**Background**

Car owners want a visible theft deterrent that needs no work on the car. The product is a steering wheel lock: a keyed bar that the driver fixes across the wheel. Its free end stands out past the rim and strikes the door, seat or screen when the wheel is turned. The maker is a metalworking shop that also makes its own lock cylinders and keys. It has no dip-coating line.

**Goals**

- Fit wheels 360 to 400 mm across, with rims 28 to 36 mm thick.
- Leave no more than 8 mm of slack along the bar on any of these wheels.
- Stand at least 250 mm beyond the rim.
- Lock by hand without the key, with no more than 40 N.
- Release with no more than half a turn of the key, and then stay released, so that one hand is free to take the lock off.
- Come with two keys, and offer at least 500 different key codes.

**Constraints**

- 100,000 locks a year.
- When stowed, no longer than 620 mm. Mass no more than 2.0 kg.
- When locked, carry 2 kN along the bar, applied where it bears on the rim, without yielding.
- Carry 250 N sideways at the free end, one hard pull by hand, without yielding.
- Live in a car cabin through summer heat and winter frost, and be handled with damp hands.
- Bare metal must not touch the rim, which may be leather or foam.

## Design

## What the wheel asks for

A 360 mm wheel with a 36 mm rim is 288 mm across inside; a 400 mm wheel with a 28 mm rim is 344 mm. The bar must span both, then reach 250 mm further.

Two load cases matter:

- **2 kN along the bar.** The rim lies below the bar, so this load also bends it.
- **250 N sideways at the free end.** About 0.3 m from the rim, this is some 74 N·m.

## Spanning the wheel and still stowing

| Choice | Options | Result |
|---|---|---|
| Hold on the wheel | Clamp on one side of the rim | 250 N at 268 mm from the rim's centre gives 67 N·m, reacted over 36 mm: 1.9 kN on soft foam. Rejected |
| | One-piece bar across the wheel | 327 + 28 + 250 = 605 mm, and a hook over the far rim adds at least another 28 mm; it also fits only one wheel. Rejected |
| | **Rod sliding in a tube, spread inside the rim** | The far hook reacts the same moment with about 200 N |
| Hooks | One prong at each end | Slides round the rim to the next spoke, up to a third of a turn on three spokes. Rejected |
| | **Two prongs at each end** | Stand astride a spoke with about 90 mm between them |
| Rod lock | Bolt thrown by the key | Needs the key to lock. Rejected |
| | Ratchet, notches on one side | Leaves a stronger rod, but it must be kept from turning. Rejected |
| | **Ratchet, ring teeth** | Locks at any angle, so the hooks can swivel to suit the wheel |

The tube does two jobs: it houses the rod and it is the arm that blocks the wheel. Closed, the lock is 562 mm long.

Between the coated hook throats the closed bar spans about 162 mm. With the prongs 108 mm apart, the smallest rim gives a chord of √(288² − 108²) = 267 mm and the largest 327 mm. A thick rim seats a few millimetres short of the throats, so the rod draws out about 100 to 165 mm of its 192 mm. The closed tips span about 242 mm, so they pass inside the smallest rim.

## Hooks loaded far off the bar's axis

Each prong takes 1 kN. On the moving hook the load sits 53 mm below the bar's axis and 54 mm to the side. Beside the weld, the 13 mm bar sees 46 N·m of bending and 43 N·m of twist, together about 275 MPa. S355 yields at 355 MPa. Each hook has a saddle milled 3 mm deep, sits with it on its bar, and is welded all round.

## A toothed rod that is also a beam

The rod is 15 mm across, with 34 grooves at 6 mm pitch. Each groove is 1.5 mm deep and leaves a 12 mm root. At 2 kN the root carries 2,000 × 0.053 = 106 N·m, or 625 MPa, plus 18 MPa of direct stress. Plain structural steel would yield, so the rod is case-hardening steel, with 0.7 mm radii at the roots.

A square shoulder on each tooth meets the pawl when the rod is pushed in. A 30° cone on the other side lifts the pawl when the rod is pulled out. The contact is only about 5 mm², so the pressure is near 400 MPa, and both faces are hardened.

The guide is 15.5 mm in bore and 80 mm long, and all of it still holds the rod at full draw. There a 17.5 mm screw head on the rod's end meets the guide's inner face. The head needs the tube's 18 mm bore, which leads to a 22 × 2 mm tube.

## Keeping the cylinder out of the load

The load runs from the tooth to the pawl, into the housing, and from the floor of its socket into the tube. The tube's end presses on that floor at about 22 MPa. The rim itself stops the tube from being drawn out of its socket.

The core's half-round tail stands in a recess of the pawl. Turning the key draws the pawl back 3 mm, which clears the teeth by 1.5 mm. From about 103° the tail's round back bears on the pawl, so the spring can't turn it back. A lug in the housing stops it at 150°.

Five notches in four heights, with one height barred from the first notch, give 3 × 4⁴ = 768 codes. Four notches would give only 192. The keyway ends blind, with 1.8 mm of solid core between it and the pawl, so a straight wire can't reach the pawl that way.

## Pieces at 100,000 a year

| Piece | Material | Process, and what it asks |
|---|---|---|
| Housing | Aluminium A380 | Die cast, then bored: draft, heavy places cored from below |
| Tube | S355 | Sawn; end turned, so the press fit doesn't depend on stock tolerance |
| Hooks | S355 | Bent bar, milled saddle, MIG weld: inside bends of at least one bar diameter |
| Rod | 16MnCr5 | Turned, welded to its hook, then case hardened and chromed |
| Pawl | 16MnCr5 | Turned, milled, hardened: 0.2 mm of play in its bore |
| End stop, plug | C10C | Cold headed, zinc plated |
| Tube and rod coats | TPE | Moulded over the weldments, as there is no dip line: even 1.5 mm wall |
| Grip | TPE | Injection moulded: shallow grooves |
| Shell, core | Brass C360 | Turned, drilled, milled |
| Key pins | Brass C360 | Turned, for close length |
| Driver pins | Brass C260 | Headed |
| Chamber cap | Brass C260 | Stamped |
| Pawl spring, pin springs | Spring steel, stainless steel | Coiled |
| Key blade | Nickel silver | Stamped; code milled |
| Key head | PVC | Moulded over the blade |

Bought: a 3 × 20 mm hardened dowel that retains the cylinder, an E-clip for the core, and a 25 mm split ring.

## Closing the pawl in behind the rod

1. Weld the hooks to tube and rod, harden and plate the rod with its hook, and mould on both coats.
2. Put spring and greased pawl into the housing's cross bore, and press in the plug.
3. Hold the pawl back through the empty cylinder seat and slide in the rod. Screw in the end stop with thread locker.
4. Build the cylinder on its own, with its key in; slide on the cap that shuts in pins and springs.
5. Seat the cylinder and drive in the dowel.
6. Pass the tube over the rod, press it onto the socket's floor, and push on the grip.
7. Ring the keys together.

## Check against the brief

- **Wheels of 360 to 400 mm, rims of 28 to 36 mm:** met. The tighter hook's mouth is about 43 mm high.
- **Slack of 8 mm:** met, at about 7 mm; one step is 6 mm, and play in the pawl's bore and the rod's guide adds about 1 mm.
- **250 mm beyond the rim:** met, at about 310 mm.
- **Locking by 40 N:** to be tested. The spring presses with about 11 N at the crest; the estimate is 12 N greased and 30 N dry.
- **Half a turn, then stays released:** met, at 150°.
- **500 codes, two keys:** met, with 768 codes.
- **620 mm stowed:** met, at 562 mm.
- **2.0 kg:** met, at 1.78 kg. Tube, rod and hooks make up about 1.4 kg.
- **2 kN along the bar:** to be tested. The nominal sums show no yielding: 275 of 355 MPa in the prongs and about 650 MPa at the tooth roots, or an estimated 700 MPa with the rod's bow, of an estimated 850 MPa. The housing's nose is estimated at 130 of 160 MPa. The notch at each root nearly doubles the stress at its surface, which the hard case must carry: case depth and core strength have to be set and worked out before release. The hook welds have no sum yet either.
- **250 N sideways:** to be tested in the housing and its press fit. The tube's turned end sees 70 N·m, or 139 MPa, and the tooth roots about 260 MPa.
- **Heat, frost and damp:** to be tested. Nothing is sealed; coats, plating and grease do the work.
- **No bare metal on the rim:** met; both hooks are coated to their tips.
- **100,000 a year:** not shown; cycle times and capacity for welding, hardening and moulding are still to be worked out.

Trade-offs that I accept:

- The margin on yield at 2 kN is below the usual 1.5. Prongs and tooth roots should start to take a set at about 2.4 to 2.6 kN, and a root may crack near 3 kN. Thicker prongs would add mass, but if the test shows a set, prongs or rod must grow within the 0.22 kg left.
- The tube is soft steel and can be sawn.
- The rod's inward stop is its soft coat, which meets the housing's nose on a ring only 0.5 mm wide. It suits a push by hand, not a blow.

design.py (build123d, millimetres) builds the pieces and their assembly, and ends with product, the parts list, where each made piece names the folder of its shop programs. Its other words: bodies: what moves as one, the first standing still; joins: how the copies of a body hold; joints: a tree, each at 0 in the pose drawn; holds_by: the pair that keeps a setting, or hand, or load; stops: copies that meet at the end of a range; followers: pushed along until they touch; springs: their two ends; order: each copy with the way it comes from, and how far; show: about six seconds of the product at work; in_place: wound, tied or threaded where it sits; yearly: how many are made in a year; spec: the ratings, loads, sizes and flows of such a product; turn: leaves its place by turning; aside: pushed off its place meanwhile.

FILE: design.py
from functools import cache
from math import cos, pi, radians, sin, tan

from build123d import *


# The bar lies along x, with x = 0 at the housing's nose
axis_z = 85.5
coat = 1.5
tube_d, tube_wall, tube_from, tube_to = 22, 2, 80, 487  # precision tube with a smooth bore
socket_d, socket_tight = 21.5, 0.04  # the tube's end is turned, and seats on the socket's floor just behind the pawl
grip_d, grip_from, grip_l = 30, 404, 86
grip_end, grip_stretch = 3, 0.8
grip_collar, block_l, block_rings, blocks_round, groove_w, groove_depth = 8, 25, 3, 8, 3, 0.8

# Hooks: the corners of one prong's centre line (toward the housing, sideways, up), from the weld to the tip
hook_d, hook_radii, tip_coat, tip_r = 13, (50, 20, 20), 2, 4
saddle, weld_r = 3, 5  # each hook is let onto its bar and welded all round, with a bead of 3 mm throat
drip_r, drip_h = 3, 1.2  # the nubs on the three outer ends
rod_d = 14
moving_x, moving_prong = -60, [(0, 34, saddle - (rod_d + hook_d) / 2), (32.5, 56.5, -38.5), (38, 54, -68), (-7.5, 54, -78)]
fixed_x, fixed_prong = 153, [(0, 29, saddle - (tube_d + hook_d) / 2), (27.5, 51, -33), (35, 53, -64), (-15, 53, -78.2)]

# Rod and ratchet
rod_from, sleeve_to = -69, -10.5
crest_d, neck_to, neck_cone = 15, 2, 2  # the rod thickens just inside the housing's nose, and carries its teeth on the full bar
pitch, tooth_depth, crest, cone_l, root_fillet, teeth = 6, 1.5, 1.5, 2.6, 0.7, 34  # cones of 30 degrees
pull, guide_d = 192, 15.5
mouth_d, mouth_l = 16, 0.7  # leads the teeth into the guide
stop_d, stop_l, socket_af, socket_l = 17.5, 8, 5.1, 4  # for a 5 mm hexagon key
thread_d, thread_pitch, thread_l, tapped_l, drilled_l = 6, 1, 7, 8.6, 10.5  # M6

# Housing: rows of x, near side, far side, half height, fullness
housing_l = 134
housing_rows = [(0, -11.5, 11.5, 11.5, 3), (17, -20, 12.5, 12.3, 3.6), (34, -27, 13.1, 13, 4.2), (50, -31.7, 13.4, 13.4, 4.6), (67, -33.8, 13.5, 13.5, 4.8),
                (84, -32, 13.5, 13.5, 4.6), (100, -27, 13.5, 13.5, 4.2), (117, -20.3, 13.4, 13.4, 3.5), (housing_l, -13, 13, 13, 2.8)]
lock_x, lock_y, lock_z, boss_d, boss_blend, draft = 69, -17.5, 28, 29, 9, 2
pockets = [(8.5, [(60, -10), (12, -10), (12, -13.5), (20, -16.8), (36, -23.2), (58.5, -28.3)]),
           (8.5, [(79.5, -13.8), (79.5, -28.5), (100, -22.8), (115, -16.6), (115, -13.8)]),
           (-10, [(55, -9), (55, -26), (83, -26), (83, -9)])]  # height and corners of each roof, cored from below; 5 mm stay under the pawl
pin_d, pin_l, pin_play = 3, 20, 0.2  # hardened dowel ISO 8734, sunk from behind the boss in a blind hole across the shell's slot
pin_off, pin_past, pin_z, pin_turn = 10.5, 8.5, 15.3, 20  # beside and past the cylinder's axis, and turned to end in the thick blend

# Pawl and plug
bore_d, bore_end, play = 10, -30.5, 0.2
pawl_l, pawl_lift, nose_x, nose_land, nose_edge, recess_z = 16, 3, -3, 1.2, 0.5, 1
plug_d, plug_from, plug_l, tight = 12, 9.2, 4, 0.03  # it seats on the step to the pawl's bore
spring_d, spring_wire, spring_free = 8, 0.7, 12.4

# Cylinder, with z = 0 at its face
shell_d, shell_l, core_d, head_d, head_l, running = 24, 17, 10, 13.5, 1.2, 0.05  # all behind the face
clip_d, clip_t, clip_groove_d = 16, 1, 8  # E-clip DIN 6799 size 8
keyway_l, keyway_r, tail_from, tail_flat, key_turn = 20, 0.8, 21.8, 1.1, 150  # the keyway ends blind, and the full collar behind it shuts off the pawl
chamber_d, tumbler_d, chamber_first, chamber_pitch = 2.5, 2.45, 3, 3
point_r, point_l, crown, driver_l, driver_edge = 0.15, 0.9, 0.2, 2.7, 0.1
crown_sunk = 0.1  # on the right key, the pins' crowns lie this far under the core's surface
upper_chamber_d = 2.6  # wider in the shell, for the core's end float
cap_x, cap_t, cap_w, cap_l = 11, 0.3, 5.3, 15.5
dovetail_d, dovetail_to = 6, -4  # the cap slides in under the lips of a 45 degree dovetail
pin_spring_d, pin_spring_wire, pin_spring_free = 2.3, 0.18, 6.2

# Key: five notches of four heights, the first never the lowest, give 768 codes; each lock is pinned and cut to the next on the list
code, cut_heights = (1, 3, 2, 0, 1), (-1.5, -1, -0.5, 0)  # this lock's code, and the heights over the core's axis
blade_t, blade_back, blade_crest, blade_point, blade_l, heel_l, notch_r, flank = 2, -4.8, 0.2, -2.6, 20, 14.5, 0.6, 30
ward_x, ward_w, ward_to, ward_depth, key_play = -2.5, 3, 2, 0.5, 0.15  # the notched edge is thinner, so that the chambers guide the pins down to their points
tang_w, tang_l, anchor_d, anchor_y = 14, 16, 4, 9
bow_from, bow_h, bow_w, bow_t, eye_y, eye_l, eye_w = 0.8, 31, 29, 5.5, 23.5, 11, 4.5
bow_foot, bow_wide_y, band_w, sunk = 22, 21.5, 6, 0.5
ring_d, ring_wire = 25, 1

root_r, core_r = crest_d / 2 - tooth_depth, (core_d - running) / 2
first_shoulder = lock_x + nose_x - pitch - 0.1
rod_to = tube_from + pull
nose_h = tooth_depth + 0.3
bevel_foot = nose_x + nose_land + nose_h * cone_l / tooth_depth
drive_y = lock_y - core_r + pawl_lift
recess_l = core_d + 0.1
core_l = lock_z - recess_z - 0.5
spring_l = -root_r - pawl_l - bore_end
crown_x = core_r - crown_sunk
pin_spring_l = cap_x - crown_x - driver_l
chambers = [-chamber_first - k * chamber_pitch for k in range(len(code))]
notches = [cut_heights[cut] for cut in code]
chamber_floor = cut_heights[0]
keyway_half, keyway_roof, keyway_ward = (blade_t - ward_depth + key_play) / 2, blade_crest + key_play, ward_x + key_play
pins_rest = chamber_floor - point_l * (keyway_half - point_r) / (tumbler_d / 2 - point_r)
ramp = tan(radians(flank))
blade_corners = [(blade_back, 0, 0.2), (blade_back, -heel_l, 1), (blade_point, -blade_l, 0.5), (blade_crest, (blade_crest - blade_point) / ramp - blade_l, 1),
                 (blade_crest, 0, 0.2), (tang_w / 2, 0, 1), (tang_w / 2, tang_l, 1), (-tang_w / 2, tang_l, 1), (-tang_w / 2, 0, 1)]  # x, y, radius; the shoulder is at y = 0
pin_at = Pos(lock_x, lock_y, pin_z) * Rot(0, 0, -pin_turn) * Pos(-pin_off, -pin_past, 0) * Rot(-90, 0, 0)
BASE = (Align.CENTER, Align.CENTER, Align.MIN)


def round_x(d, start, end, mode=Mode.ADD):
    """A round length along the bar."""
    with Locations(Plane.YZ.offset(start)):
        Cylinder(d / 2, end - start, align=BASE, mode=mode)


def round_y(d, start, end):
    """A hole across the bar."""
    with Locations(Plane((lock_x, start, 0), z_dir=(0, 1, 0))):
        Cylinder(d / 2, end - start, align=BASE, mode=Mode.SUBTRACT)


def turned(outline, axis=Axis.Z):
    """A round piece from its half section in the XZ plane."""
    with BuildPart() as part:
        with BuildSketch(Plane.XZ):
            Polygon(*outline, align=None)
        revolve(axis=axis)
    return part.part


def slug(d, length, edge):
    with BuildPart() as part:
        Cylinder(d / 2, length, align=BASE)
        chamfer(part.edges().filter_by(GeomType.CIRCLE), edge)
    return part.part


def moulded_over(outside, insert):
    with BuildPart() as part:
        add(outside)
        add(insert, mode=Mode.SUBTRACT)
    return part.part


def hook_path(prong, beyond=0):
    """Both prongs, from tip to tip."""
    *corners, knee, tip = map(Vector, prong)
    half = [*corners, knee, tip + (tip - knee).normalized() * beyond]
    with BuildLine() as path:
        FilletPolyline(*[Vector(p.X, -p.Y, p.Z) for p in half[::-1]], *half, radius=hook_radii[::-1] + hook_radii)
    return path.wire()


def hook_bar(prong, d, beyond=0):
    path = hook_path(prong, beyond)
    with BuildPart() as bar:
        with BuildSketch(Plane(path @ 0, z_dir=path % 0)):
            Circle(d / 2)
        sweep(path=path)
        ends = bar.faces().filter_by(GeomType.PLANE).edges()
        if beyond:
            fillet(ends, tip_r)
        else:
            chamfer(ends, 1)
    return bar.part


moving_at, fixed_at = Pos(moving_x, 0, 0), Pos(fixed_x, 0, 0) * Rot(0, 0, 180)


def saddled(prong, bar_d):
    with BuildPart() as hook:
        add(hook_bar(prong, hook_d))
        round_x(bar_d, -hook_d, hook_d, Mode.SUBTRACT)
    return hook.part


def make_moving_hook():
    return saddled(moving_prong, rod_d)


def make_fixed_hook():
    return saddled(fixed_prong, tube_d)


def tube_outside():
    r, seat = tube_d / 2, (socket_d + socket_tight) / 2
    return turned([(tube_from, 0), (tube_from, seat - 0.3), (tube_from + 1, seat), (housing_l, seat), (housing_l + 1, r), (tube_to, r), (tube_to, 0)], Axis.X)


def make_tube():
    with BuildPart() as tube:
        add(tube_outside())
        round_x(tube_d - 2 * tube_wall, tube_from, tube_to, Mode.SUBTRACT)
    return tube.part


@cache
def make_rod():
    neck, r, major, minor = rod_d / 2, crest_d / 2, thread_d / 2, (thread_d - thread_pitch) / 2
    with BuildPart() as rod:
        add(turned([(rod_from, 0), (rod_from, neck - 1), (rod_from + 1, neck), (neck_to, neck), (neck_to + neck_cone, r),
                    (rod_to - 0.5, r), (rod_to, r - 0.5), (rod_to, major + 0.2), (rod_to - 0.35, major),
                    (rod_to - tapped_l, major), (rod_to - tapped_l, minor), (rod_to - drilled_l, minor), (rod_to - drilled_l, 0)], Axis.X))
        with BuildSketch(Plane.XZ) as gaps:
            with Locations(*[(first_shoulder + k * pitch, 0) for k in range(teeth)]):
                Polygon((0, r), (0, root_r), (pitch - crest - cone_l, root_r), (pitch - crest, r), align=None)
            fillet(gaps.vertices().group_by(Axis.Y)[0], root_fillet)
        revolve(axis=Axis.X, mode=Mode.SUBTRACT)
    return rod.part


def stop_blank(shank_d):
    r, shank = stop_d / 2, shank_d / 2
    return turned([(0, -thread_l), (shank, -thread_l), (shank, 0), (r - 0.2, 0), (r, 0.2), (r, stop_l - 0.5), (r - 0.5, stop_l), (0, stop_l)])


def make_end_stop():
    """A screw in the rod's end, whose head meets the floor of the housing's socket."""
    with BuildPart() as stop:
        add(stop_blank(thread_d))
        with BuildSketch(Plane.XY.offset(stop_l)):
            RegularPolygon(socket_af / 2, 6, major_radius=False)
        extrude(amount=-socket_l, mode=Mode.SUBTRACT)
    return stop.part


def weldment(bar, bar_d, hook, x):
    """What a coat covers: the bar, its hook, and the bead round the saddle, which ends at the rod's chamfer."""
    with BuildPart() as steel:
        round_x(bar_d, x - hook_d - 1, x + hook_d + 1)
        add(hook)
        fillet(steel.edges(Select.NEW), weld_r)
        round_x(tube_d, rod_from - hook_d, rod_from + 1, Mode.SUBTRACT)
        add(bar)
    return steel.part


@cache
def tube_skin():
    with BuildPart() as skin:
        round_x(tube_d + 2 * coat, housing_l, grip_from)
        add(fixed_at * hook_bar(fixed_prong, hook_d + 2 * coat, tip_coat))
        fillet(skin.edges(Select.NEW), weld_r - coat)
    return skin.part


def tube_steel():
    return weldment(tube_outside(), tube_d, fixed_at * hook_bar(fixed_prong, hook_d), fixed_x)


def make_tube_coat():
    return moulded_over(tube_skin(), tube_steel())


@cache
def rod_skin():
    with BuildPart() as skin:
        round_x(rod_d + 2 * coat, rod_from - tip_coat, sleeve_to)
        fillet(skin.edges().sort_by(Axis.X)[0], 3)
        add(moving_at * hook_bar(moving_prong, hook_d + 2 * coat, tip_coat))
        fillet(skin.edges(Select.NEW), weld_r - coat)
        tips = moving_at * hook_path(moving_prong, tip_coat + drip_h - drip_r)
        with Locations(tips @ 0, tips @ 1, (rod_from - tip_coat - drip_h + drip_r, 0, 0)):
            Sphere(drip_r, rotation=(0, 90, 0))
    return skin.part


def rod_steel():
    return weldment(make_rod(), rod_d, moving_at * hook_bar(moving_prong, hook_d), moving_x)


def make_rod_coat():
    return moulded_over(rod_skin(), rod_steel())


def grip_bore(start=0):
    """Smaller than the tube that it is stretched over, with a lead-in."""
    r, end = (tube_d - grip_stretch) / 2, grip_l - grip_end
    return turned([(start, 0), (start, r + 1), (0.5, r + 1), (2.5, r), (end, r), (end, 0)], Axis.X)


def make_grip():
    r = grip_d / 2
    with BuildPart() as grip:
        round_x(grip_d, 0, grip_l)
        fillet(grip.edges().sort_by(Axis.X)[-1], 5)
        fillet(grip.edges().sort_by(Axis.X)[0], 1)
        with BuildSketch(Plane.XZ):
            with Locations(*[(grip_collar + k * block_l, r) for k in range(block_rings)]):
                Trapezoid(groove_w + 2 * groove_depth, 2 * groove_depth, 45, rotation=180)
        revolve(axis=Axis.X, mode=Mode.SUBTRACT)
        with BuildSketch(Plane.YZ.offset(grip_collar)):
            with PolarLocations(r, blocks_round):
                Trapezoid(groove_w + 2 * groove_depth, 2 * groove_depth - 0.2, 45, rotation=90)
        extrude(amount=grip_l, mode=Mode.SUBTRACT)
        add(grip_bore(), mode=Mode.SUBTRACT)
    return grip.part


def housing_section(x, near, far, high, fullness):
    """A full oval whose halves lean in from the parting."""
    lean, halves = high * tan(radians(draft)), []
    for side in (1, -1):
        points = []
        for k in range(17):
            c, s = cos(k * pi / 16), sin(k * pi / 16)
            out = (abs(c) ** fullness + s**fullness) ** (-1 / fullness)
            points.append(Vector(x, (near + far) / 2 + c * out * ((far - near) / 2 - lean * s * out), side * high * s * out))
        halves.append(Edge.make_spline(points, parameters=list(range(17))))
    return Wire(halves)


def tail_sweep(spare):
    """Where the core's tail swings; what is left of the circle is the lug that stops it."""
    with BuildSketch() as room:
        for angle in (0, -key_turn / 2, -key_turn):
            with Locations(Rot(0, 0, angle) * Pos(0, tail_flat - spare)):
                Rectangle(2 * core_d, core_d, align=(Align.CENTER, Align.MIN))
        Circle(core_r / 2 + spare)
        Circle(core_r + 0.3 + spare, mode=Mode.INTERSECT)
    return room.sketch


def pocket(height, corners):
    with BuildPart() as room:
        with BuildSketch(Plane.XY.offset(height)) as roof:
            Polygon(*corners, align=None)
            fillet(roof.vertices(), 1.1)
        extrude(amount=25, dir=(0, 0, -1), taper=-draft)
        fillet(room.faces().sort_by(Axis.Z)[-1].edges(), 0.8)
    return room.part


@cache
def housing_blank():
    """The casting, without its bores."""
    with BuildPart() as blank:
        add(Solid.make_loft([housing_section(*row) for row in housing_rows]))
        with Locations((lock_x, lock_y, 0)):
            Cone(boss_d / 2 + lock_z * tan(radians(draft / 2)), boss_d / 2, lock_z, align=BASE)
        fillet(blank.edges(Select.NEW), boss_blend)
        fillet(blank.edges().sort_by(Axis.Z)[-1], 1)
        add([pocket(*row) for row in pockets], mode=Mode.SUBTRACT)
        clip_floor, lug_top = lock_z - shell_l - clip_t - 0.7, lock_z - tail_from - 0.4
        for r, floor in ((clip_d / 2 + 0.4, clip_floor), (core_r + 0.4, lug_top)):
            with BuildSketch(Plane((lock_x, lock_y, floor))):
                Circle(r)
            extrude(amount=lock_z - shell_l + 1 - floor, taper=-draft, mode=Mode.SUBTRACT)
        for z, spare in ((recess_z, 0), (lug_top, 0.06)):
            with BuildSketch(Plane((lock_x, lock_y, z))):
                add(tail_sweep(spare))
        loft(ruled=True, mode=Mode.SUBTRACT)
    return blank.part


def make_housing():
    with BuildPart() as housing:
        add(housing_blank())
        add(turned([(0, 0), (0, mouth_d / 2), (mouth_l, guide_d / 2), (tube_from, guide_d / 2), (tube_from, socket_d / 2), (housing_l, socket_d / 2), (housing_l, 0)], Axis.X), mode=Mode.SUBTRACT)
        round_y(bore_d, bore_end, tube_d)
        round_y(plug_d, plug_from, tube_d)
        with Locations(pin_at * Pos(0, 0, -0.5)):
            Cylinder(pin_d / 2 - 0.01, 2 * pin_l, align=BASE, mode=Mode.SUBTRACT)
        with Locations((lock_x, lock_y, lock_z - shell_l)):
            Cylinder(shell_d / 2, shell_l, align=BASE, mode=Mode.SUBTRACT)
    return housing.part


def make_pawl():
    """Its tip is at y = 0, and the bevel faces the grip."""
    r = (bore_d - play) / 2
    with BuildPart() as pawl:
        with Locations(Plane.XZ):
            Cylinder(r, pawl_l, align=BASE)
        chamfer(pawl.edges().sort_by(Axis.Y)[0], 0.3)
        with BuildSketch():
            Polygon((-r, 0), (-r, -nose_h), (nose_x, -nose_h), (nose_x, -nose_edge), (nose_x + nose_edge, 0), align=None)
            Polygon((nose_x + nose_land, 0), (bevel_foot, -nose_h), (r, -nose_h), (r, 0), align=None)
        extrude(amount=r, both=True, mode=Mode.SUBTRACT)
        with BuildSketch(Plane.YZ):
            with Locations((drive_y + root_r, recess_z)):
                RectangleRounded(recess_l, bore_d, 0.5, align=Align.MIN)
        extrude(amount=bore_d, both=True, mode=Mode.SUBTRACT)
    return pawl.part


def make_plug():
    return slug(plug_d + tight, plug_l, 0.3)


def coil(d, wire, length):
    with BuildPart() as spring:
        Cylinder(d / 2, length, align=BASE)
        Hole(d / 2 - wire)
    return spring.part


def make_pawl_spring():
    return coil(spring_d, spring_wire, spring_l)


def make_pin_spring():
    return coil(pin_spring_d, pin_spring_wire, pin_spring_l)


def drill_chambers(d, floor):
    with Locations(*[Plane.YZ.offset(floor).shift_origin((floor, 0, z)) for z in chambers]):
        Cylinder(d / 2, shell_d, align=BASE, mode=Mode.SUBTRACT)


def make_shell():
    r = (shell_d - running) / 2
    with BuildPart() as shell:
        add(turned([(head_d / 2, 0), (head_d / 2, -head_l), (core_d / 2, -head_l), (core_d / 2, -shell_l), (r - 0.5, -shell_l), (r, 0.5 - shell_l), (r, -0.8), (r - 0.8, 0)]))
        drill_chambers(upper_chamber_d, 0)
        with BuildSketch(Plane.YZ.offset(cap_x)):
            with Locations((0, -shell_l)):
                SlotCenterToCenter(2 * (shell_l + dovetail_to), dovetail_d, rotation=90)
        extrude(amount=1.5, taper=45, mode=Mode.SUBTRACT)
        with Locations(Rot(0, 0, -pin_turn) * Pos((pin_d + pin_play) / 2 - pin_off, 0, pin_z - lock_z)):
            Box(shell_d, shell_d, pin_d + pin_play, align=(Align.MAX, Align.CENTER, Align.CENTER), mode=Mode.SUBTRACT)
    return shell.part


def make_core():
    head, neck, groove = head_d / 2 - 0.1, clip_groove_d / 2, -shell_l - clip_t - 0.1
    with BuildPart() as core:
        add(turned([(0, 0), (head - 0.3, 0), (head, -0.3), (head, -head_l), (core_r, -head_l), (core_r, -shell_l), (neck, -shell_l), (neck, groove),
                    (core_r, groove), (core_r, -core_l), (0, -core_l)]))
        with Locations((0, tail_flat, -tail_from)):
            Box(head_d, head_d, core_l, align=(Align.CENTER, Align.MAX, Align.MAX), mode=Mode.SUBTRACT)
        for floor, wider in ((keyway_roof, 0), (keyway_ward, ward_depth)):
            with BuildSketch(Plane.YZ.offset(floor)):
                with Locations((-wider / 2, 0)):
                    RectangleRounded(2 * keyway_half + wider, 2 * keyway_l, keyway_r)
            extrude(amount=-head_d, mode=Mode.SUBTRACT)
        drill_chambers(chamber_d, chamber_floor)
    return core.part


def make_key_pin(notch):
    """From its point on the notch to its crown just under the core's surface."""
    r, length = tumbler_d / 2, crown_x - notch
    with BuildPart() as pin:
        with BuildSketch(Plane.XZ):
            with BuildLine():
                Polyline((0, length), (0, 0), (point_r, 0), (r, point_l), (r, length - crown))
                TangentArc((0, length), (r, length - crown), tangent=(1, 0))
            make_face()
        revolve()
    return pin.part


def make_driver_pin():
    return slug(tumbler_d, driver_l, driver_edge)


def make_chamber_cap():
    with BuildPart() as cap:
        with BuildSketch():
            SlotOverall(cap_l, cap_w)
        extrude(amount=cap_t)
    return cap.part


def notch(height, y):
    """One cut of the code: two flanks and a round root."""
    apex = height + notch_r * (1 - 1 / cos(radians(flank)))
    rise = blade_crest + 0.1 - apex
    with BuildSketch() as cut:
        with Locations((apex, y)):
            Polygon((0, 0), (rise, -rise / ramp), (rise, rise / ramp), align=None)
        fillet(cut.vertices().sort_by(Axis.X)[0], notch_r)
    return cut.sketch


def make_key_blade():
    with BuildPart() as blade:
        with BuildSketch():
            with BuildLine():
                FilletPolyline(*[corner[:2] for corner in blade_corners], radius=[corner[2] for corner in blade_corners], close=True)
            make_face()
            add([notch(height, y) for height, y in zip(notches, chambers)], mode=Mode.SUBTRACT)
            with Locations((0, anchor_y)):
                Circle(anchor_d / 2, mode=Mode.SUBTRACT)
        extrude(amount=blade_t / 2, both=True)
        with BuildSketch(Plane.XY.offset(blade_t / 2)):
            with Locations((ward_x + ward_w / 2, -blade_l)):
                SlotCenterToCenter(2 * (blade_l + ward_to), ward_w, rotation=90)
        extrude(amount=-ward_depth, mode=Mode.SUBTRACT)
    return blade.part


@cache
def key_bow():
    """The head's outside: a shield with an eye, sunk on both sides under an arched band."""
    with BuildSketch() as shield:
        with BuildLine():
            corners = Polyline((-bow_w / 2 - 0.5, bow_wide_y), (-bow_foot / 2, bow_from), (bow_foot / 2, bow_from), (bow_w / 2 + 0.5, bow_wide_y))
            arch = ThreePointArc(corners @ 1, (0, bow_h), corners @ 0)
        make_face()
        fillet(shield.vertices(), 4.5)
    with BuildPart() as bow:
        with BuildSketch():
            add(shield.sketch)
            with Locations((0, eye_y)):
                SlotOverall(eye_l, eye_w, mode=Mode.SUBTRACT)
        extrude(amount=bow_t / 2, both=True)
        fillet(bow.edges().filter_by(Plane.XY), 1.5)
        with BuildSketch(Plane.XY.offset(bow_t / 2), Plane.XY.offset(-bow_t / 2)):
            offset(shield.sketch, -1.8)
            with Locations(arch.arc_center):
                Circle(arch.radius - band_w, mode=Mode.INTERSECT)
        extrude(amount=sunk, both=True, mode=Mode.SUBTRACT)
    return bow.part


def make_key_head():
    return moulded_over(key_bow(), make_key_blade())


def make_ring():
    with BuildPart() as ring:
        with Locations((0, 0, -0.45 * ring_wire), (0, 0, 0.45 * ring_wire)):
            Torus((ring_d - ring_wire) / 2, ring_wire / 2)
    return ring.part


def make_clip():
    with BuildPart() as clip:
        with BuildSketch():
            Circle(clip_d / 2)
            Circle(clip_groove_d / 2, mode=Mode.SUBTRACT)
            Rectangle(0.84 * clip_groove_d, clip_d, align=(Align.CENTER, Align.MIN), mode=Mode.SUBTRACT)
        extrude(amount=clip_t)
    return clip.part

if __name__ == "__main__":
    bar = Pos(0, 0, axis_z)
    lock = bar * Pos(lock_x, lock_y, lock_z)
    keys = lock * Pos(0, -ward_depth / 2, 0)
    key = keys * Rot(90, 0, 0)
    spare = keys * Pos(-8, 13, 8) * Rot(-40, -5.5, -85)
    stack = lambda x, k: lock * Pos(x, 0, chambers[k]) * Rot(0, 90, 0)
    across = lambda y: bar * Pos(lock_x, y, 0) * Rot(-90, 0, 0)
    blade, head, driver, pin_spring = make_key_blade(), make_key_head(), make_driver_pin(), make_pin_spring()
    assembly = Compound(children=[
        bar * make_housing(),  # Housing-1
        bar * make_tube(),  # Tube-1
        bar * fixed_at * make_fixed_hook(),  # Fixed hook-1
        bar * make_tube_coat(),  # Tube coat-1
        bar * Pos(grip_from, 0, 0) * Rot(10, 0, 0) * make_grip(),  # Grip-1
        bar * make_rod(),  # Rod-1
        bar * moving_at * make_moving_hook(),  # Moving hook-1
        bar * make_rod_coat(),  # Rod coat-1
        bar * Pos(rod_to, 0, 0) * Rot(0, 90, 0) * make_end_stop(),  # End stop-1
        bar * Pos(lock_x, -root_r, 0) * make_pawl(),  # Pawl-1
        across(bore_end) * make_pawl_spring(),  # Pawl spring-1
        across(plug_from) * make_plug(),  # Plug-1
        bar * pin_at * slug(pin_d, pin_l, 0.3),  # Retaining pin-1
        lock * make_shell(),  # Shell-1
        lock * make_core(),  # Core-1
        lock * Pos(0, 0, -shell_l - clip_t - 0.05) * make_clip(),  # Core clip-1
        stack(notches[0], 0) * make_key_pin(notches[0]),  # Medium key pin-1
        stack(notches[1], 1) * make_key_pin(notches[1]),  # Shortest key pin-1
        stack(notches[2], 2) * make_key_pin(notches[2]),  # Short key pin-1
        stack(notches[3], 3) * make_key_pin(notches[3]),  # Long key pin-1
        stack(notches[4], 4) * make_key_pin(notches[4]),  # Medium key pin-2
        *[stack(crown_x, k) * driver for k in range(len(code))],  # Driver pin
        *[stack(crown_x + driver_l, k) * pin_spring for k in range(len(code))],  # Pin spring
        lock * Pos(cap_x, 0, cap_l / 2 + 0.1 - shell_l) * Rot(0, 90, 0) * make_chamber_cap(),  # Chamber cap-1
        *[place * blade for place in (key, spare)],  # Key blade
        *[place * head for place in (key, spare)],  # Key head
        keys * Pos(10, 6, 16.5) * Rot(-8, 42.5, 0) * make_ring(),  # Key ring-1
    ])


def made(name, material, finish, **more):
    return {name: {"folder": name.lower().replace(" ", "_"), "material": material, "finish": finish, **more}}


def thread(male, start, end):
    return [{"male": male, "d": thread_d, "pitch": thread_pitch, "from": start, "to": end}]


def slide(name, on, at, axis, span, **more):
    return {"name": name, "type": "slide", "on": on, "moves": name, "at": at, "axis": axis, "range": span, **more}


def throat(x, prong, way, y=0):
    """Where the wheel's rim bears on a hook: on one prong, or at y = 0 on both."""
    return [x + way * (prong[2][0] - hook_d / 2), y, axis_z + (prong[1][2] + prong[2][2]) / 2]


face_at = [lock_x, lock_y, axis_z + lock_z]
chamber_at = [[lock_x, lock_y, axis_z + lock_z + z] for z in chambers]
key_pins = ["Medium key pin-1", "Shortest key pin-1", "Short key pin-1", "Long key pin-1", "Medium key pin-2"]
stacks = list(enumerate(key_pins, 1))
pin_travel = [[pins_rest - height, blade_crest - height] for height in notches]

product = {
    "name": "Twin-hook steering wheel lock",
    "yearly": 100000,
    "pieces": {
        **made("Housing", "aluminium A380", "aluminium"),
        **made("Tube", "structural steel S355", "blackened steel"),
        **made("Fixed hook", "structural steel S355", "blackened steel"),
        **made("Moving hook", "structural steel S355", "chrome"),
        **made("Tube coat", "TPE", "black plastic"),
        **made("Rod coat", "TPE", "black plastic"),
        **made("Grip", "TPE", "#262628 plastic"),
        **made("Rod", "case-hardening steel 16MnCr5", "chrome", threads=thread(False, [rod_to, 0, 0], [rod_to - tapped_l, 0, 0])),
        **made("End stop", "cold-heading steel C10C", "zinc steel", threads=thread(True, [0, 0, 0], [0, 0, -thread_l])),
        **made("Pawl", "case-hardening steel 16MnCr5", "blackened steel"),
        **made("Pawl spring", "spring steel", "steel"),
        **made("Plug", "cold-heading steel C10C", "zinc steel"),
        **made("Shell", "brass C360", "brass"),
        **made("Core", "brass C360", "brass"),
        **made("Shortest key pin", "brass C360", "brass"),
        **made("Short key pin", "brass C360", "brass"),
        **made("Medium key pin", "brass C360", "brass"),
        **made("Long key pin", "brass C360", "brass"),
        **made("Driver pin", "brass C260", "brass"),
        **made("Pin spring", "stainless steel 304", "stainless steel"),
        **made("Chamber cap", "brass C260", "brass"),
        **made("Key blade", "nickel silver", "nickel silver"),
        **made("Key head", "PVC", "#262628 plastic"),
        "Retaining pin": {"bought": "hardened dowel pin ISO 8734 3x20", "finish": "steel", "material": "bearing steel 100Cr6", "grams": 1.1},
        "Core clip": {"bought": "DIN6799 8"},
        "Key ring": {"bought": "split key ring 25", "finish": "chrome", "material": "spring steel", "grams": 1},
    },
    "bodies": {
        "frame": ["Housing-1"],
        "rod": ["Rod-1", "Moving hook-1", "Rod coat-1", "End stop-1"],
        "pawl": ["Pawl-1"],
        "core": ["Core-1", "Core clip-1"],
        "key": ["Key blade-1", "Key head-1", "Key ring-1", "Key blade-2", "Key head-2"],  # the ring and the spare key dangle from the first
        **{f"key pin {k}": [pin] for k, pin in stacks},
        **{f"driver {k}": [f"Driver pin-{k}"] for k, pin in stacks},
    },
    "joins": [
        ["Fixed hook-1", "Tube-1", "weld"],  # MIG, all round the saddle
        ["Moving hook-1", "Rod-1", "weld"],  # MIG, all round the saddle, before hardening
        ["Tube coat-1", "Tube-1", "overmould"], ["Tube coat-1", "Fixed hook-1", "overmould"],
        ["Rod coat-1", "Rod-1", "overmould"], ["Rod coat-1", "Moving hook-1", "overmould"],
        ["Tube-1", "Housing-1", "press"],  # knurled; the wheel pushes it onto the socket's floor
        ["Plug-1", "Housing-1", "press"],  # knurled
        ["Retaining pin-1", "Housing-1", "press"],
        ["Grip-1", "Tube-1", "press"],  # a stretch fit
        ["End stop-1", "Rod-1", "glue"],  # screwed in with thread locker
        ["Core clip-1", "Core-1", "snap"],
        *[[f"Key head-{k}", f"Key blade-{k}", "overmould"] for k in (1, 2)],
        *[["Key ring-1", f"Key head-{k}", "linked"] for k in (1, 2)],
    ],
    "joints": [
        {"name": "core", "type": "hinge", "on": "frame", "moves": "core", "at": face_at, "axis": [0, 0, -1], "range": [0, key_turn], "holds_by": ["Pawl-1", "Core-1"]},
        slide("key", "core", face_at, [0, 0, 1], [0, blade_l + 5], comes_out=True),
        # Only pushing in needs the key: the rod also ratchets out and swivels while locked
        slide("rod", "frame", [0, 0, axis_z], [1, 0, 0], {"slide": [-pull, -sleeve_to], "turn": [-180, 180]}, type="turn-slide", after={"core": key_turn}, holds_by=["Pawl-1", "Rod-1"], lifted=True),
        slide("pawl", "frame", [lock_x, drive_y, axis_z], [0, -1, 0], [0, pawl_lift]),
        *[slide(f"key pin {k}", "core", chamber_at[k - 1], [1, 0, 0], pin_travel[k - 1]) for k, pin in stacks],
        *[slide(f"driver {k}", "frame", chamber_at[k - 1], [1, 0, 0], pin_travel[k - 1]) for k, pin in stacks],
    ],
    "stops": [
        {"joint": "core", "at": 0, "between": ["Core-1", "Housing-1"]},
        {"joint": "core", "at": key_turn, "between": ["Core-1", "Housing-1"]},
        {"joint": "key", "at": 0, "between": ["Key blade-1", "Core-1"]},
        {"joint": "rod.slide", "at": -sleeve_to, "between": ["Rod coat-1", "Housing-1"]},
        {"joint": "rod.slide", "at": -pull, "between": ["End stop-1", "Housing-1"]},
    ],
    "followers": [
        {"joint": "pawl", "between": ["Pawl-1", "Rod-1", "Core-1"], "toward": -1},
        *[{"joint": f"key pin {k}", "between": [pin, "Key blade-1", "Core-1"], "toward": -1} for k, pin in stacks],
        *[{"joint": f"driver {k}", "between": [f"Driver pin-{k}", pin, "Core-1"], "toward": -1} for k, pin in stacks],
    ],
    "springs": [
        {"copy": "Pawl spring-1", "from": ["frame", [lock_x, bore_end, axis_z]], "to": ["pawl", [lock_x, bore_end + spring_l, axis_z]]},
        *[{"copy": f"Pin spring-{k}", "from": ["frame", [x + cap_x, y, z]], "to": [f"driver {k}", [x + cap_x - pin_spring_l, y, z]]} for k, (x, y, z) in enumerate(chamber_at, 1)],
    ],
    "order": [  # the coats and the key heads are moulded in place
        {"put": ["Housing-1"]},
        {"put": ["Pawl spring-1"], "from": [0, 1, 0], "travel": 50},
        {"put": ["Pawl-1"], "from": [0, 1, 0], "travel": 40},  # its bore is packed with lithium grease
        {"put": ["Plug-1"], "from": [0, 1, 0], "travel": 10},
        {"group": "rod", "steps": [{"put": ["Rod-1"]}, {"put": ["Moving hook-1"], "from": [0, 0, -1], "travel": 20}, {"put": ["Rod coat-1"], "from": [0, 0, 1], "travel": 100}]},
        # The rod is greased; a blade in the pawl's recess, through the cylinder's empty seat, holds the pawl square and back
        {"put": ["@rod"], "from": [-1, 0, 0], "travel": rod_to + 5, "aside": {"Pawl-1": [0, -pawl_lift, 0]}},
        {"put": ["End stop-1"], "from": [1, 0, 0], "travel": 20},
        *[{"group": f"key {k}", "steps": [{"put": [f"Key blade-{k}"]}, {"put": [f"Key head-{k}"], "from": [0, 0, 1], "travel": 40}]} for k in (1, 2)],
        {"group": "cylinder", "steps": [
            {"put": ["Shell-1"]},
            {"put": ["Core-1"], "from": [0, 0, 1], "travel": 30},
            {"put": ["Core clip-1"], "from": [0, -1, 0], "travel": 20},
            {"put": ["@key 1"], "from": [0, 0, 1], "travel": 20},
            {"put": key_pins, "from": [1, 0, 0], "travel": 15},  # chambers and keyway are dusted with graphite
            {"put": [f"Driver pin-{k}" for k, pin in stacks], "from": [1, 0, 0], "travel": 10},
            {"put": [f"Pin spring-{k}" for k, pin in stacks], "from": [1, 0, 0], "travel": 10},
            {"put": ["Chamber cap-1"], "from": [0, 0, -1], "travel": shell_l}]},  # slid on over each spring in turn
        {"put": ["@cylinder"], "from": [0, 0, 1], "travel": 30},
        {"put": ["Retaining pin-1"], "from": list(pin_at.z_axis.direction), "travel": 30},
        {"group": "tube", "steps": [{"put": ["Tube-1"]}, {"put": ["Fixed hook-1"], "from": [0, 0, -1], "travel": 20}, {"put": ["Tube coat-1"], "from": [0, 0, 1], "travel": 100}]},
        {"put": ["@tube"], "from": [1, 0, 0], "travel": pull + stop_l + 5},
        {"put": ["Grip-1"], "from": [1, 0, 0], "travel": grip_l},
        {"put": ["@key 2"], "from": [0, 1, 1], "travel": 40},
        {"put": ["Key ring-1"], "in_place": "threaded"},
    ],
    "spec": {
        "size": [562, 128, None],
        "grams": 1780,
        "work": [{"drive": "core", "by": "finger", "out": "pawl", "travel": pawl_lift}],
        "loads": [
            {"on": "Moving hook-1", "newtons": 2000, "way": [1, 0, 0], "at": throat(moving_x, moving_prong, 1)},  # the lock's rating, through the hooks
            {"on": "Fixed hook-1", "newtons": 2000, "way": [-1, 0, 0], "at": throat(fixed_x, fixed_prong, -1)},
            {"on": "Moving hook-1", "newtons": 500, "way": [1, 0, 0], "at": throat(moving_x, moving_prong, 1, moving_prong[2][1])},  # two hands on one prong
            {"on": "Grip-1", "newtons": 250, "way": [0, 1, 0], "at": [grip_from + grip_l / 2, 0, axis_z]},  # one hand
            {"joint": "core", "newton_metres": 1},
        ],
    },
    "show": [
        {"move": {"rod.slide": -25 * pitch}, "seconds": 2},
        {"move": {"key": blade_l + 5}, "seconds": 0.7},
        {"move": {"key": 0}, "seconds": 0.7},
        {"move": {"core": key_turn}, "seconds": 0.8},
        {"move": {"rod.slide": 0}, "seconds": 1.2},
        {"move": {"core": 0}, "seconds": 0.6},
    ],
}
